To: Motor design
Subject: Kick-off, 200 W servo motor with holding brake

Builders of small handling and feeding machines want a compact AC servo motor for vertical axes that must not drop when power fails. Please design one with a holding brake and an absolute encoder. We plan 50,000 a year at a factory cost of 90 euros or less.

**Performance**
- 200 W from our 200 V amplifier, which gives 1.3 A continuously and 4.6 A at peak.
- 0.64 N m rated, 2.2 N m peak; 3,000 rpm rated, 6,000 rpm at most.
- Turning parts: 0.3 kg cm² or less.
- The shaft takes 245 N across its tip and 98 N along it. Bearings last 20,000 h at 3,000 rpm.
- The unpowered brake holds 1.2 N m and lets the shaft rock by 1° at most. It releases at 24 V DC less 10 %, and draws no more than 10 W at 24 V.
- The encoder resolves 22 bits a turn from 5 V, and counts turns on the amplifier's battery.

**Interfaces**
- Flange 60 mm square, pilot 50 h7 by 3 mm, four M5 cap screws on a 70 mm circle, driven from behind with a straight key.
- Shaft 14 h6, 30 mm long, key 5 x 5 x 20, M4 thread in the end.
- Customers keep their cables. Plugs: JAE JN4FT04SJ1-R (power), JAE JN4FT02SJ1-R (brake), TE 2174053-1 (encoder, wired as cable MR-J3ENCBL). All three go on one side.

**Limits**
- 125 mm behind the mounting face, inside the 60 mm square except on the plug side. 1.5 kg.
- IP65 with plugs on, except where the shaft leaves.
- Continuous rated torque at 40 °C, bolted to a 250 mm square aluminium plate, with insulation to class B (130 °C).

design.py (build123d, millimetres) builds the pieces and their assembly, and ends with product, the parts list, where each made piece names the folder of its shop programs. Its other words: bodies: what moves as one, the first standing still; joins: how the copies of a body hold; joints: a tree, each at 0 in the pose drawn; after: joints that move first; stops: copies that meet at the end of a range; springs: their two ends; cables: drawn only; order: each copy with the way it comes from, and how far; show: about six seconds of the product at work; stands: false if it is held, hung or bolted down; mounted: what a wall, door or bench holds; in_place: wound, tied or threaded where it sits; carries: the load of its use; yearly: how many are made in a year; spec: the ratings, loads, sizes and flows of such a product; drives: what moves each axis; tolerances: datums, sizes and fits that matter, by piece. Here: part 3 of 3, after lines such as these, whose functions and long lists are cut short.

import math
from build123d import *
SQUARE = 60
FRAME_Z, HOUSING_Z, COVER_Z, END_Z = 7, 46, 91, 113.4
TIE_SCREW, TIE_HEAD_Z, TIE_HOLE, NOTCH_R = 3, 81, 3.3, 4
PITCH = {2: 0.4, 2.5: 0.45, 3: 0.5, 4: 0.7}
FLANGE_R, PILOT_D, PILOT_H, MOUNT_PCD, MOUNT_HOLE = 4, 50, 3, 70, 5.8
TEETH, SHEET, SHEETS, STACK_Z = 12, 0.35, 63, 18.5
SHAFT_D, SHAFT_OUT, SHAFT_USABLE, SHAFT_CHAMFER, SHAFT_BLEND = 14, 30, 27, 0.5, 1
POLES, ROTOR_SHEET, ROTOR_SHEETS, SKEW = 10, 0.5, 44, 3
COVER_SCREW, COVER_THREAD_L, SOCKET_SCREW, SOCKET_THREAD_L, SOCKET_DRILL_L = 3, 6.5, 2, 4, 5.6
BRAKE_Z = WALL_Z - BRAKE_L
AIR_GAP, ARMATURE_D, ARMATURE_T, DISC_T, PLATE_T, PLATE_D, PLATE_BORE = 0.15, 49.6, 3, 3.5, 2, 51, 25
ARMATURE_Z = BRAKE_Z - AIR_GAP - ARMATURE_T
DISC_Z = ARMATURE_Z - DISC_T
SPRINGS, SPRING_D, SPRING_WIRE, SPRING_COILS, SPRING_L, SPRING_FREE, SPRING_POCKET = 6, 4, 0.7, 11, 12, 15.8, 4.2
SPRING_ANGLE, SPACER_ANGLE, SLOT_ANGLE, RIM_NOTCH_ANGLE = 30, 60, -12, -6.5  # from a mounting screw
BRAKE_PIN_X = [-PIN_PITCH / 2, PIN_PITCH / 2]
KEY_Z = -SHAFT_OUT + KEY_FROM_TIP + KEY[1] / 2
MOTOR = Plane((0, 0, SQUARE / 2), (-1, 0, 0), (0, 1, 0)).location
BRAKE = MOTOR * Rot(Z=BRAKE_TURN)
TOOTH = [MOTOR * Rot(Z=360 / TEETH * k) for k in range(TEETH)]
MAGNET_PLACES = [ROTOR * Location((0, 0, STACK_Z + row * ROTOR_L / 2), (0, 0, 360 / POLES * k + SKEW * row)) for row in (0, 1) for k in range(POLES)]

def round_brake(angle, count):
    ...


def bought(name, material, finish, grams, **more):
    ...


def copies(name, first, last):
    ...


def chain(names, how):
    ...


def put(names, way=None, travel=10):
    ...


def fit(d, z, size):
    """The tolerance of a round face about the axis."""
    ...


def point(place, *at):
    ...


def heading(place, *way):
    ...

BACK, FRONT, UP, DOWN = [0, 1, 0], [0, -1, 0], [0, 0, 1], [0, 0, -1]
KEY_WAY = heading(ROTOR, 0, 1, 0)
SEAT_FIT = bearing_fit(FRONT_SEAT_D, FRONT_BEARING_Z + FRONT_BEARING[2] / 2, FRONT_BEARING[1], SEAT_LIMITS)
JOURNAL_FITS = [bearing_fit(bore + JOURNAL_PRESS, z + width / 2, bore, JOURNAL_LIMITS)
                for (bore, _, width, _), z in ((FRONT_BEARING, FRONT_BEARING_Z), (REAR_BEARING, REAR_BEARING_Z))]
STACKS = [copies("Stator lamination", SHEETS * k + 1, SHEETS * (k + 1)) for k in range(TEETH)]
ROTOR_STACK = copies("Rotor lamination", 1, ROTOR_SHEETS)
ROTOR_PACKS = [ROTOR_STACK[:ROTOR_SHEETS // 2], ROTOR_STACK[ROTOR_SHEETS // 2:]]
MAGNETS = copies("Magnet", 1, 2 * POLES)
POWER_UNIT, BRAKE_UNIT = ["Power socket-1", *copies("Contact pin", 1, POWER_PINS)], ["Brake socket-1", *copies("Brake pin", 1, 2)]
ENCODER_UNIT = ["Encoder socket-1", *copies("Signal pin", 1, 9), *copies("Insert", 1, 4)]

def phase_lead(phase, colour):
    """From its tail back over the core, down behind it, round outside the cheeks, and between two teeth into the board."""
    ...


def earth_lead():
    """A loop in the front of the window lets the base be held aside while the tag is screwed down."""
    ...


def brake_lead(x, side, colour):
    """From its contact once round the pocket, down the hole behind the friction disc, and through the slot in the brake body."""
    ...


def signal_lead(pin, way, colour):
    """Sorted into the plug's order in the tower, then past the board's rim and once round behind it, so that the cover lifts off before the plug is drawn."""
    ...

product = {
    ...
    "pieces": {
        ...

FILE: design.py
        "Shim": bought("shim ring 20 x 28 x 0.5, steel, DIN 988", "steel", "bright steel", 1.2),
        "Output key": bought("parallel key DIN6885 A 5 x 5 x 20, steel C45", "steel C45", "grey steel", 3.7),
        "Hub key": bought("parallel key DIN6885 A 4 x 4 x 10, steel C45", "steel C45", "bright steel", 1.1),
        "Earth tag": bought("short earth lug for M3, tinned brass", "brass C260", "tin", 0.06),
        "Lock washer": bought("spring lock washer M3, DIN 7980, square section, 3.1 x 5.6 x 1", "zinc steel", "zinc steel", 0.1),
        "Lead sleeve": bought("varnished glass-fibre sleeving 2 x 3, class F, cut to length", "glass fibre", "#e6e0cc plastic", 0.02),
        "Front O-ring": {"bought": "ORING 54x1"},
        "Middle O-ring": {"bought": "ORING 55x1"},
        "Cover O-ring": {"bought": "ORING 51x1"},
        "Tie screw": bought("long pan-head screw DIN 7985, M3, 80 long, class 8.8", "steel", "zinc steel", 4.6,
                            threads=[{"male": True, "d": TIE_SCREW, "pitch": PITCH[TIE_SCREW], "from": [0, 0, -55], "to": [0, 0, -80]}]),
        "Cover screw": {"bought": "ISO7045 M3x8", "finish": "zinc steel"},
        "Plate screw": {"bought": "ISO7045 M2.5x12"},
        "Brake screw": {"bought": "ISO4762 M2.5x25"},
        "Carrier screw": {"bought": "ISO7045 M2.5x6"},
        "Board screw": {"bought": "TAPPING 2.2x8"},
        "Retainer screw": {"bought": "ISO7380 M2.5x6"},
        "Socket screw": bought("pan-head screw M2, 8 long, with captive spring washer and plain washer", "steel", "zinc steel", 0.33,
                               threads=[{"male": True, "d": SOCKET_SCREW, "pitch": PITCH[SOCKET_SCREW], "from": [0, 0, 0], "to": [0, 0, -7.2]}]),
        "Earth screw": {"bought": "ISO7380 M3x5", "finish": "zinc steel"},
        "Set screw": {"bought": "ISO4026 M2.5x4"},
    },
    "tolerances": {
        "Shaft": {"features": [*JOURNAL_FITS, fit(SHAFT_D, KEY_Z, "h6")]},
        "Front shield": {"features": [SEAT_FIT, fit(PILOT_D, -PILOT_H / 2, "h7")]},
    },
    "bodies": {
        "frame": ["Front shield-1"],
        "rotor": ["Shaft-1", "Output key-1", *ROTOR_STACK, *MAGNETS, "Magnet band-1", "Balance ring-1", "Balance ring-2", "Front bearing inner ring-1",
                  "Rear bearing inner ring-1", "Brake hub-1", "Hub key-1", "Encoder hub-1", "Set screw-1", "Code disc-1", "Count magnet-1"],
        "armature": ["Armature-1"],
        "disc": ["Friction disc-1"],
    },
    "joins": [
        *[join for stack in [*STACKS, *ROTOR_PACKS] for join in chain(stack, "glue")],  # bonding varnish on the sheets
        *chain([stack[-1] for stack in [*STACKS, STACKS[0]]], "weld"),
        *[[stack[SHEETS // 2], "Stator frame-1", "glue"] for stack in STACKS],
        *[[f"Slot liner-{2 * k + side}", STACKS[k][SHEETS // 2], "glue"] for k in range(TEETH) for side in (1, 2)],  # resin, along the whole stack
        *[[f"{kind} insulator-{k + 1}", other, "glue"] for k in range(TEETH) for end, kind in enumerate(("Tooth", "Terminal"))
          for other in (STACKS[k][-end], f"Coil-{k + 1}")],  # potted
        *[[f"Terminal pin-{2 * k + end}", other, how] for k in range(TEETH) for end in (1, 2)
          for other, how in ((f"Terminal insulator-{k + 1}", "overmould"), (f"Coil-{k + 1}", "solder"), ("Connection board-1", "solder"))],
        *[["Stator resin-1", name, "glue"] for name in ("Stator frame-1", "Connection board-1", "Power base-1")],
        *[[name, "Shaft-1", "press"] for name in [*ROTOR_STACK, "Output key-1", "Hub key-1", "Front bearing inner ring-1", "Rear bearing inner ring-1"]],
        ["Brake hub-1", "Shaft-1", "glue"],  # retaining compound; the key takes the torque
        ["Balance ring-1", ROTOR_STACK[0], "glue"], ["Balance ring-2", ROTOR_STACK[-1], "glue"],
        *[[name, ROTOR_STACK[ROTOR_SHEETS // 4 + k // POLES * ROTOR_SHEETS // 2], "glue"] for k, name in enumerate(MAGNETS)],  # to all sheets under it
        *[[name, "Magnet band-1", "glue"] for name in MAGNETS],
        ["Front bearing outer ring-1", "Front shield-1", "press"],
        ["Bobbin-1", "Brake body-1", "glue"], ["Brake coil-1", "Bobbin-1", "glue"],  # potted
        ["Lead sleeve-1", "Brake housing-1", "glue"],
        ["Code disc-1", "Encoder hub-1", "glue"], ["Count magnet-1", "Encoder hub-1", "glue"],
        ["Optical sensor-1", "Encoder board-1", "solder"], ["Lead header-1", "Encoder board-1", "solder"], ["Lead plug-1", "Lead header-1", "press"],
        ["Power base-1", "Power socket-1", "overmould"], ["Encoder base-1", "Encoder socket-1", "overmould"],
        ["Encoder base-1", "Encoder cover-1", "weld"],  # ultrasonic, all round the rim
        *[[f"{socket} cap-1", f"{socket} socket-1", "press"] for socket in ("Power", "Brake", "Encoder")],
        ["Label-1", "Stator frame-1", "glue"], ["Label-2", "Stator frame-1", "glue"],
        # Jack posts and machine screws, but for the earth screw, go in with a thread locker, which also seals them; they are listed by their threads only
    ],
    "joints": [
        {"name": "brake", "type": "slide", "on": "frame", "moves": "armature", "at": point(MOTOR, 0, 0, ARMATURE_Z), "axis": BACK, "range": [0, AIR_GAP]},
        {"name": "shaft", "type": "hinge", "on": "frame", "moves": "rotor", "at": point(MOTOR, 0, 0, 0), "axis": FRONT, "after": {"brake": AIR_GAP}},
        {"name": "disc float", "type": "slide", "on": "rotor", "moves": "disc", "at": point(MOTOR, 0, 0, DISC_Z), "axis": BACK, "range": [0, AIR_GAP], "after": {"brake": AIR_GAP}},
    ],
    "stops": [{"joint": "brake", "at": 0, "between": ["Armature-1", "Friction disc-1"]}, {"joint": "brake", "at": AIR_GAP, "between": ["Armature-1", "Brake body-1"]}],
    "springs": [{"copy": f"Brake spring-{k + 1}", "from": ["armature", point(BRAKE, x, y, BRAKE_Z - AIR_GAP)], "to": ["frame", point(BRAKE, x, y, BRAKE_Z - AIR_GAP + SPRING_L)]}
                for k, (x, y) in enumerate(round_brake(SPRING_ANGLE, SPRINGS))],
    # Brake: six springs give 141 N; on two faces, at a mean radius of 17.1 mm, they hold 1.7 N m at the lining's friction of 0.35, and 1.35 at 0.28.
    # Its backlash is 0.5 degrees in the spline and 0.3 at the spacers. Spacers are picked from ground grades to set the gap within 0.02.
    # At 21.6 V and 105 C the coil pulls 220 N across the new gap, and releases up to a gap of 0.235; the joint "brake" has no drive of its own here
    # Heat: 32 W in the coils and 12 W in core, brake and encoder leave by the frame and the flange; on a 250 mm plate at 40 C the coils reach about 110 C
    # and the encoder board 95 C. Its chips are of the 125 C grade, its plug of 105 C.
    "drives": [
        {"joint": "shaft", "by": ["Coil-1", "Magnet-1"], "rated": 0.64, "peak": 2.2, "speed": 36000, "brake": True},  # 6000 rpm at most; rated at 3000
    ],
    # Supplies, all from the separate amplifier and its cabinet, whose stop circuit cuts the first two:
    #   motor: three phases, 119 V, 1.3 A rated and 4.6 A peak; power socket U, V, W -> three AWG 24 FEP leads, potted -> connection board -> twelve coils in star
    #   earth: power socket -> lead -> tag, lock washer and M3 screw in the frame -> bare joint faces and tie screws -> shield and brake housing
    #   brake: 24 V DC, 0.33 A; brake socket -> two AWG 26 leads -> brake coil
    #   encoder: 5 V, 0.12 A, and a 3.6 V battery for the turn count; encoder socket -> six AWG 30 leads -> plug -> encoder board (RS-485 pair, shield)
    #     its pins, odd in one row and even in the other, as on the MR-J3ENCBL cable: battery on 2, 5 V on 3, MRR on 4, MR on 5, ground on 6, shield on 9
    "cables": [
        *[phase_lead(phase, colour) for phase, colour in enumerate(("red", "white", "black"))], earth_lead(),
        brake_lead(BRAKE_PIN_X[0], 1, "yellow"), brake_lead(BRAKE_PIN_X[1], -1, "blue"),
        *[signal_lead(pin, way, colour) for way, (pin, colour) in enumerate(((3, "red"), (6, "black"), (5, "blue"), (4, "white"), (2, "orange"), (9, "grey")))],
    ],
    "order": [
        # Terminal pins and two of the sockets stand in the moulds of their holders; they are listed as put together
        *[{"group": f"terminal {k + 1}", "steps": [put(f"Terminal insulator-{k + 1}"), put(copies("Terminal pin", 2 * k + 1, 2 * k + 2), BACK)]} for k in range(TEETH)],
        {"group": "power inlet", "steps": [put(POWER_UNIT), put("Power base-1", UP)]},
        {"group": "encoder inlet", "steps": [put(ENCODER_UNIT), put("Encoder base-1", DOWN)]},
        # The dies stack and bond the sheets, so that twelve tooth packs and two rotor packs leave the presses; they are listed sheet by sheet
        *[{"group": f"tooth {k + 1}", "steps": [
            put(stack[0]), *[put(name, BACK, 2) for name in stack[1:]], put(f"Tooth insulator-{k + 1}", FRONT), put(f"@terminal {k + 1}", BACK),
            put(f"Slot liner-{2 * k + 1}", heading(TOOTH[k], 1, 0, 0)), put(f"Slot liner-{2 * k + 2}", heading(TOOTH[k], -1, 0, 0)),
            {"put": [f"Coil-{k + 1}"], "in_place": "wound"}]} for k, stack in enumerate(STACKS)],
        # The teeth are closed and welded on a mandrel, whose key in a slot opening then clocks the ring to the frame. The board comes with its three leads.
        {"group": "winding", "steps": [put("@tooth 1"), *[put(f"@tooth {k + 1}", BACK, 35) for k in range(1, TEETH)], put("Connection board-1", BACK)]},
        # The leads are drawn up through the window and soldered to the tails outside. The base is bedded on sealant; earth bond and winding are tested before potting.
        {"group": "stator", "steps": [
            put("Stator frame-1"), put("@winding", BACK, 40), put("Earth tag-1", UP), put("Lock washer-1", UP), put("Earth screw-1", UP), put("@power inlet", UP),
            put(copies("Jack post", 1, 4), UP), {"put": ["Stator resin-1"], "in_place": "poured"}]},
        # Two pins of the press's ram clock both packs, which go on in one stroke.
        {"group": "rotor core", "steps": [put(ROTOR_STACK[0]), *[put(name, BACK, 2) for name in ROTOR_STACK[1:]]]},
        # The front bearing is pressed on by its inner ring, with the retainer loose behind it.
        {"group": "rotor", "steps": [
            put("Shaft-1"), put("Balance ring-1", BACK, 85), put("@rotor core", BACK, 85),
            *[put(name, heading(place, 0, 1, 0)) for name, place in zip(MAGNETS, MAGNET_PLACES)],
            put("Balance ring-2", BACK, 65), {"put": ["Magnet band-1"], "in_place": "wound"}, put("Hub key-1", KEY_WAY), put("Brake hub-1", BACK, 55),
            put("Bearing retainer-1", FRONT, 45), put(["Front bearing outer ring-1", "Front bearing inner ring-1"], FRONT, 45)]},
        {"group": "brake coil", "steps": [put("Bobbin-1"), {"put": ["Brake coil-1"], "in_place": "wound"}]},
        # A gauge centres the friction disc until the springs clamp it.
        {"group": "brake", "steps": [
            put("Brake body-1"), put("@brake coil", FRONT, 20), put(copies("Brake spring", 1, SPRINGS), FRONT, 15), put(copies("Spacer", 1, 3), FRONT), put("Armature-1", FRONT),
            put("Friction disc-1", FRONT), put("Brake plate-1", FRONT), put(copies("Plate screw", 1, 3), FRONT, 15)]},
        # The brake's leads carry their crimped contacts. They are drawn out through the hole, sleeved, and clicked into the socket outside the housing.
        {"group": "rear end", "steps": [
            put("Brake housing-1"), put("@brake", FRONT, 40), put(copies("Brake screw", 1, 3), FRONT, 45), put("Lead sleeve-1", UP), put("Socket gasket-1", UP),
            put(BRAKE_UNIT, UP), put(copies("Socket screw", 1, 2), UP), put("Middle O-ring-1", FRONT)]},
        {"group": "code wheel", "steps": [put("Encoder hub-1"), put("Code disc-1", BACK), put("Count magnet-1", BACK)]},
        {"group": "board", "steps": [put("Encoder board-1"), put("Optical sensor-1", FRONT), put("Lead header-1", BACK)]},
        {"group": "cover", "steps": [put("Encoder cover-1"), put("@encoder inlet", UP)]},
        # The motor is built round its shaft, which the fixture holds. The shield is warmed to 120 C, which widens its seat by 0.07, and drops over the bearing.
        put("@rotor"), put("Front shield-1", FRONT, 50), put(copies("Retainer screw", 1, 3), BACK, 40), put("Front O-ring-1", BACK, 100), put("@stator", BACK, 100),

        # The shaft is held between centres. The rear end slides on without force, while the shaft is turned until the spline finds the disc.
        put("@rear end", BACK, 60), put(copies("Tie screw", 1, 4), BACK, 95),
        # With the brake released and the shaft's tip on the anvil, the rear bearing is pressed on by its inner ring; the outer ring slides in its seat.
        put(["Rear bearing outer ring-1", "Rear bearing inner ring-1"], BACK, 20), put("Wave washer-1", BACK, 15), put("Shim-1", BACK, 15),
        put("Board carrier-1", BACK, 15), put(copies("Carrier screw", 1, 3), BACK, 20), put("@code wheel", BACK, 20), put("Set screw-1", KEY_WAY, 30),
        put("@board", BACK), put(copies("Board screw", 1, 3), BACK), put("Lead plug-1", UP, 15), put("Cover O-ring-1", BACK, 25), put("@cover", BACK, 25),
        put(copies("Cover screw", 1, 4), BACK, 30), put("Output key-1", KEY_WAY), put("Label-1", [1, 0, 0]), put("Label-2", [-1, 0, 0]),
        put(["Power cap-1", "Brake cap-1", "Encoder cap-1"], UP),
    ],
    "show": [{"move": {"brake": AIR_GAP}, "seconds": 0.4}, {"move": {"shaft": 720}, "seconds": 2.2}, {"move": {"shaft": 450}, "seconds": 1.2},
             {"move": {"shaft": 0}, "seconds": 1.8}, {"move": {"brake": 0}, "seconds": 0.4}],
    "stands": False,
    "mounted": ["Front shield-1"],
    "carries": [{"on": ["Shaft-1"], "newtons": 245}],
    # IP65 holds with the plugs on, and not where the shaft passes the flange
    "spec": {"size": [SQUARE, END_Z + SHAFT_OUT, None], "grams": 1300, "ip": 65, "volts": 200, "watts": 200, "mates": [["Front shield-1", "PCD 70"], ["Shaft-1", "M4"]],
             "loads": [{"on": "Shaft-1", "newtons": 245, "way": DOWN, "at": point(MOTOR, 0, 0, -SHAFT_OUT)}, {"on": "Shaft-1", "newtons": 98, "way": BACK},
                       {"joint": "shaft", "newton_metres": 2.2}]},
}
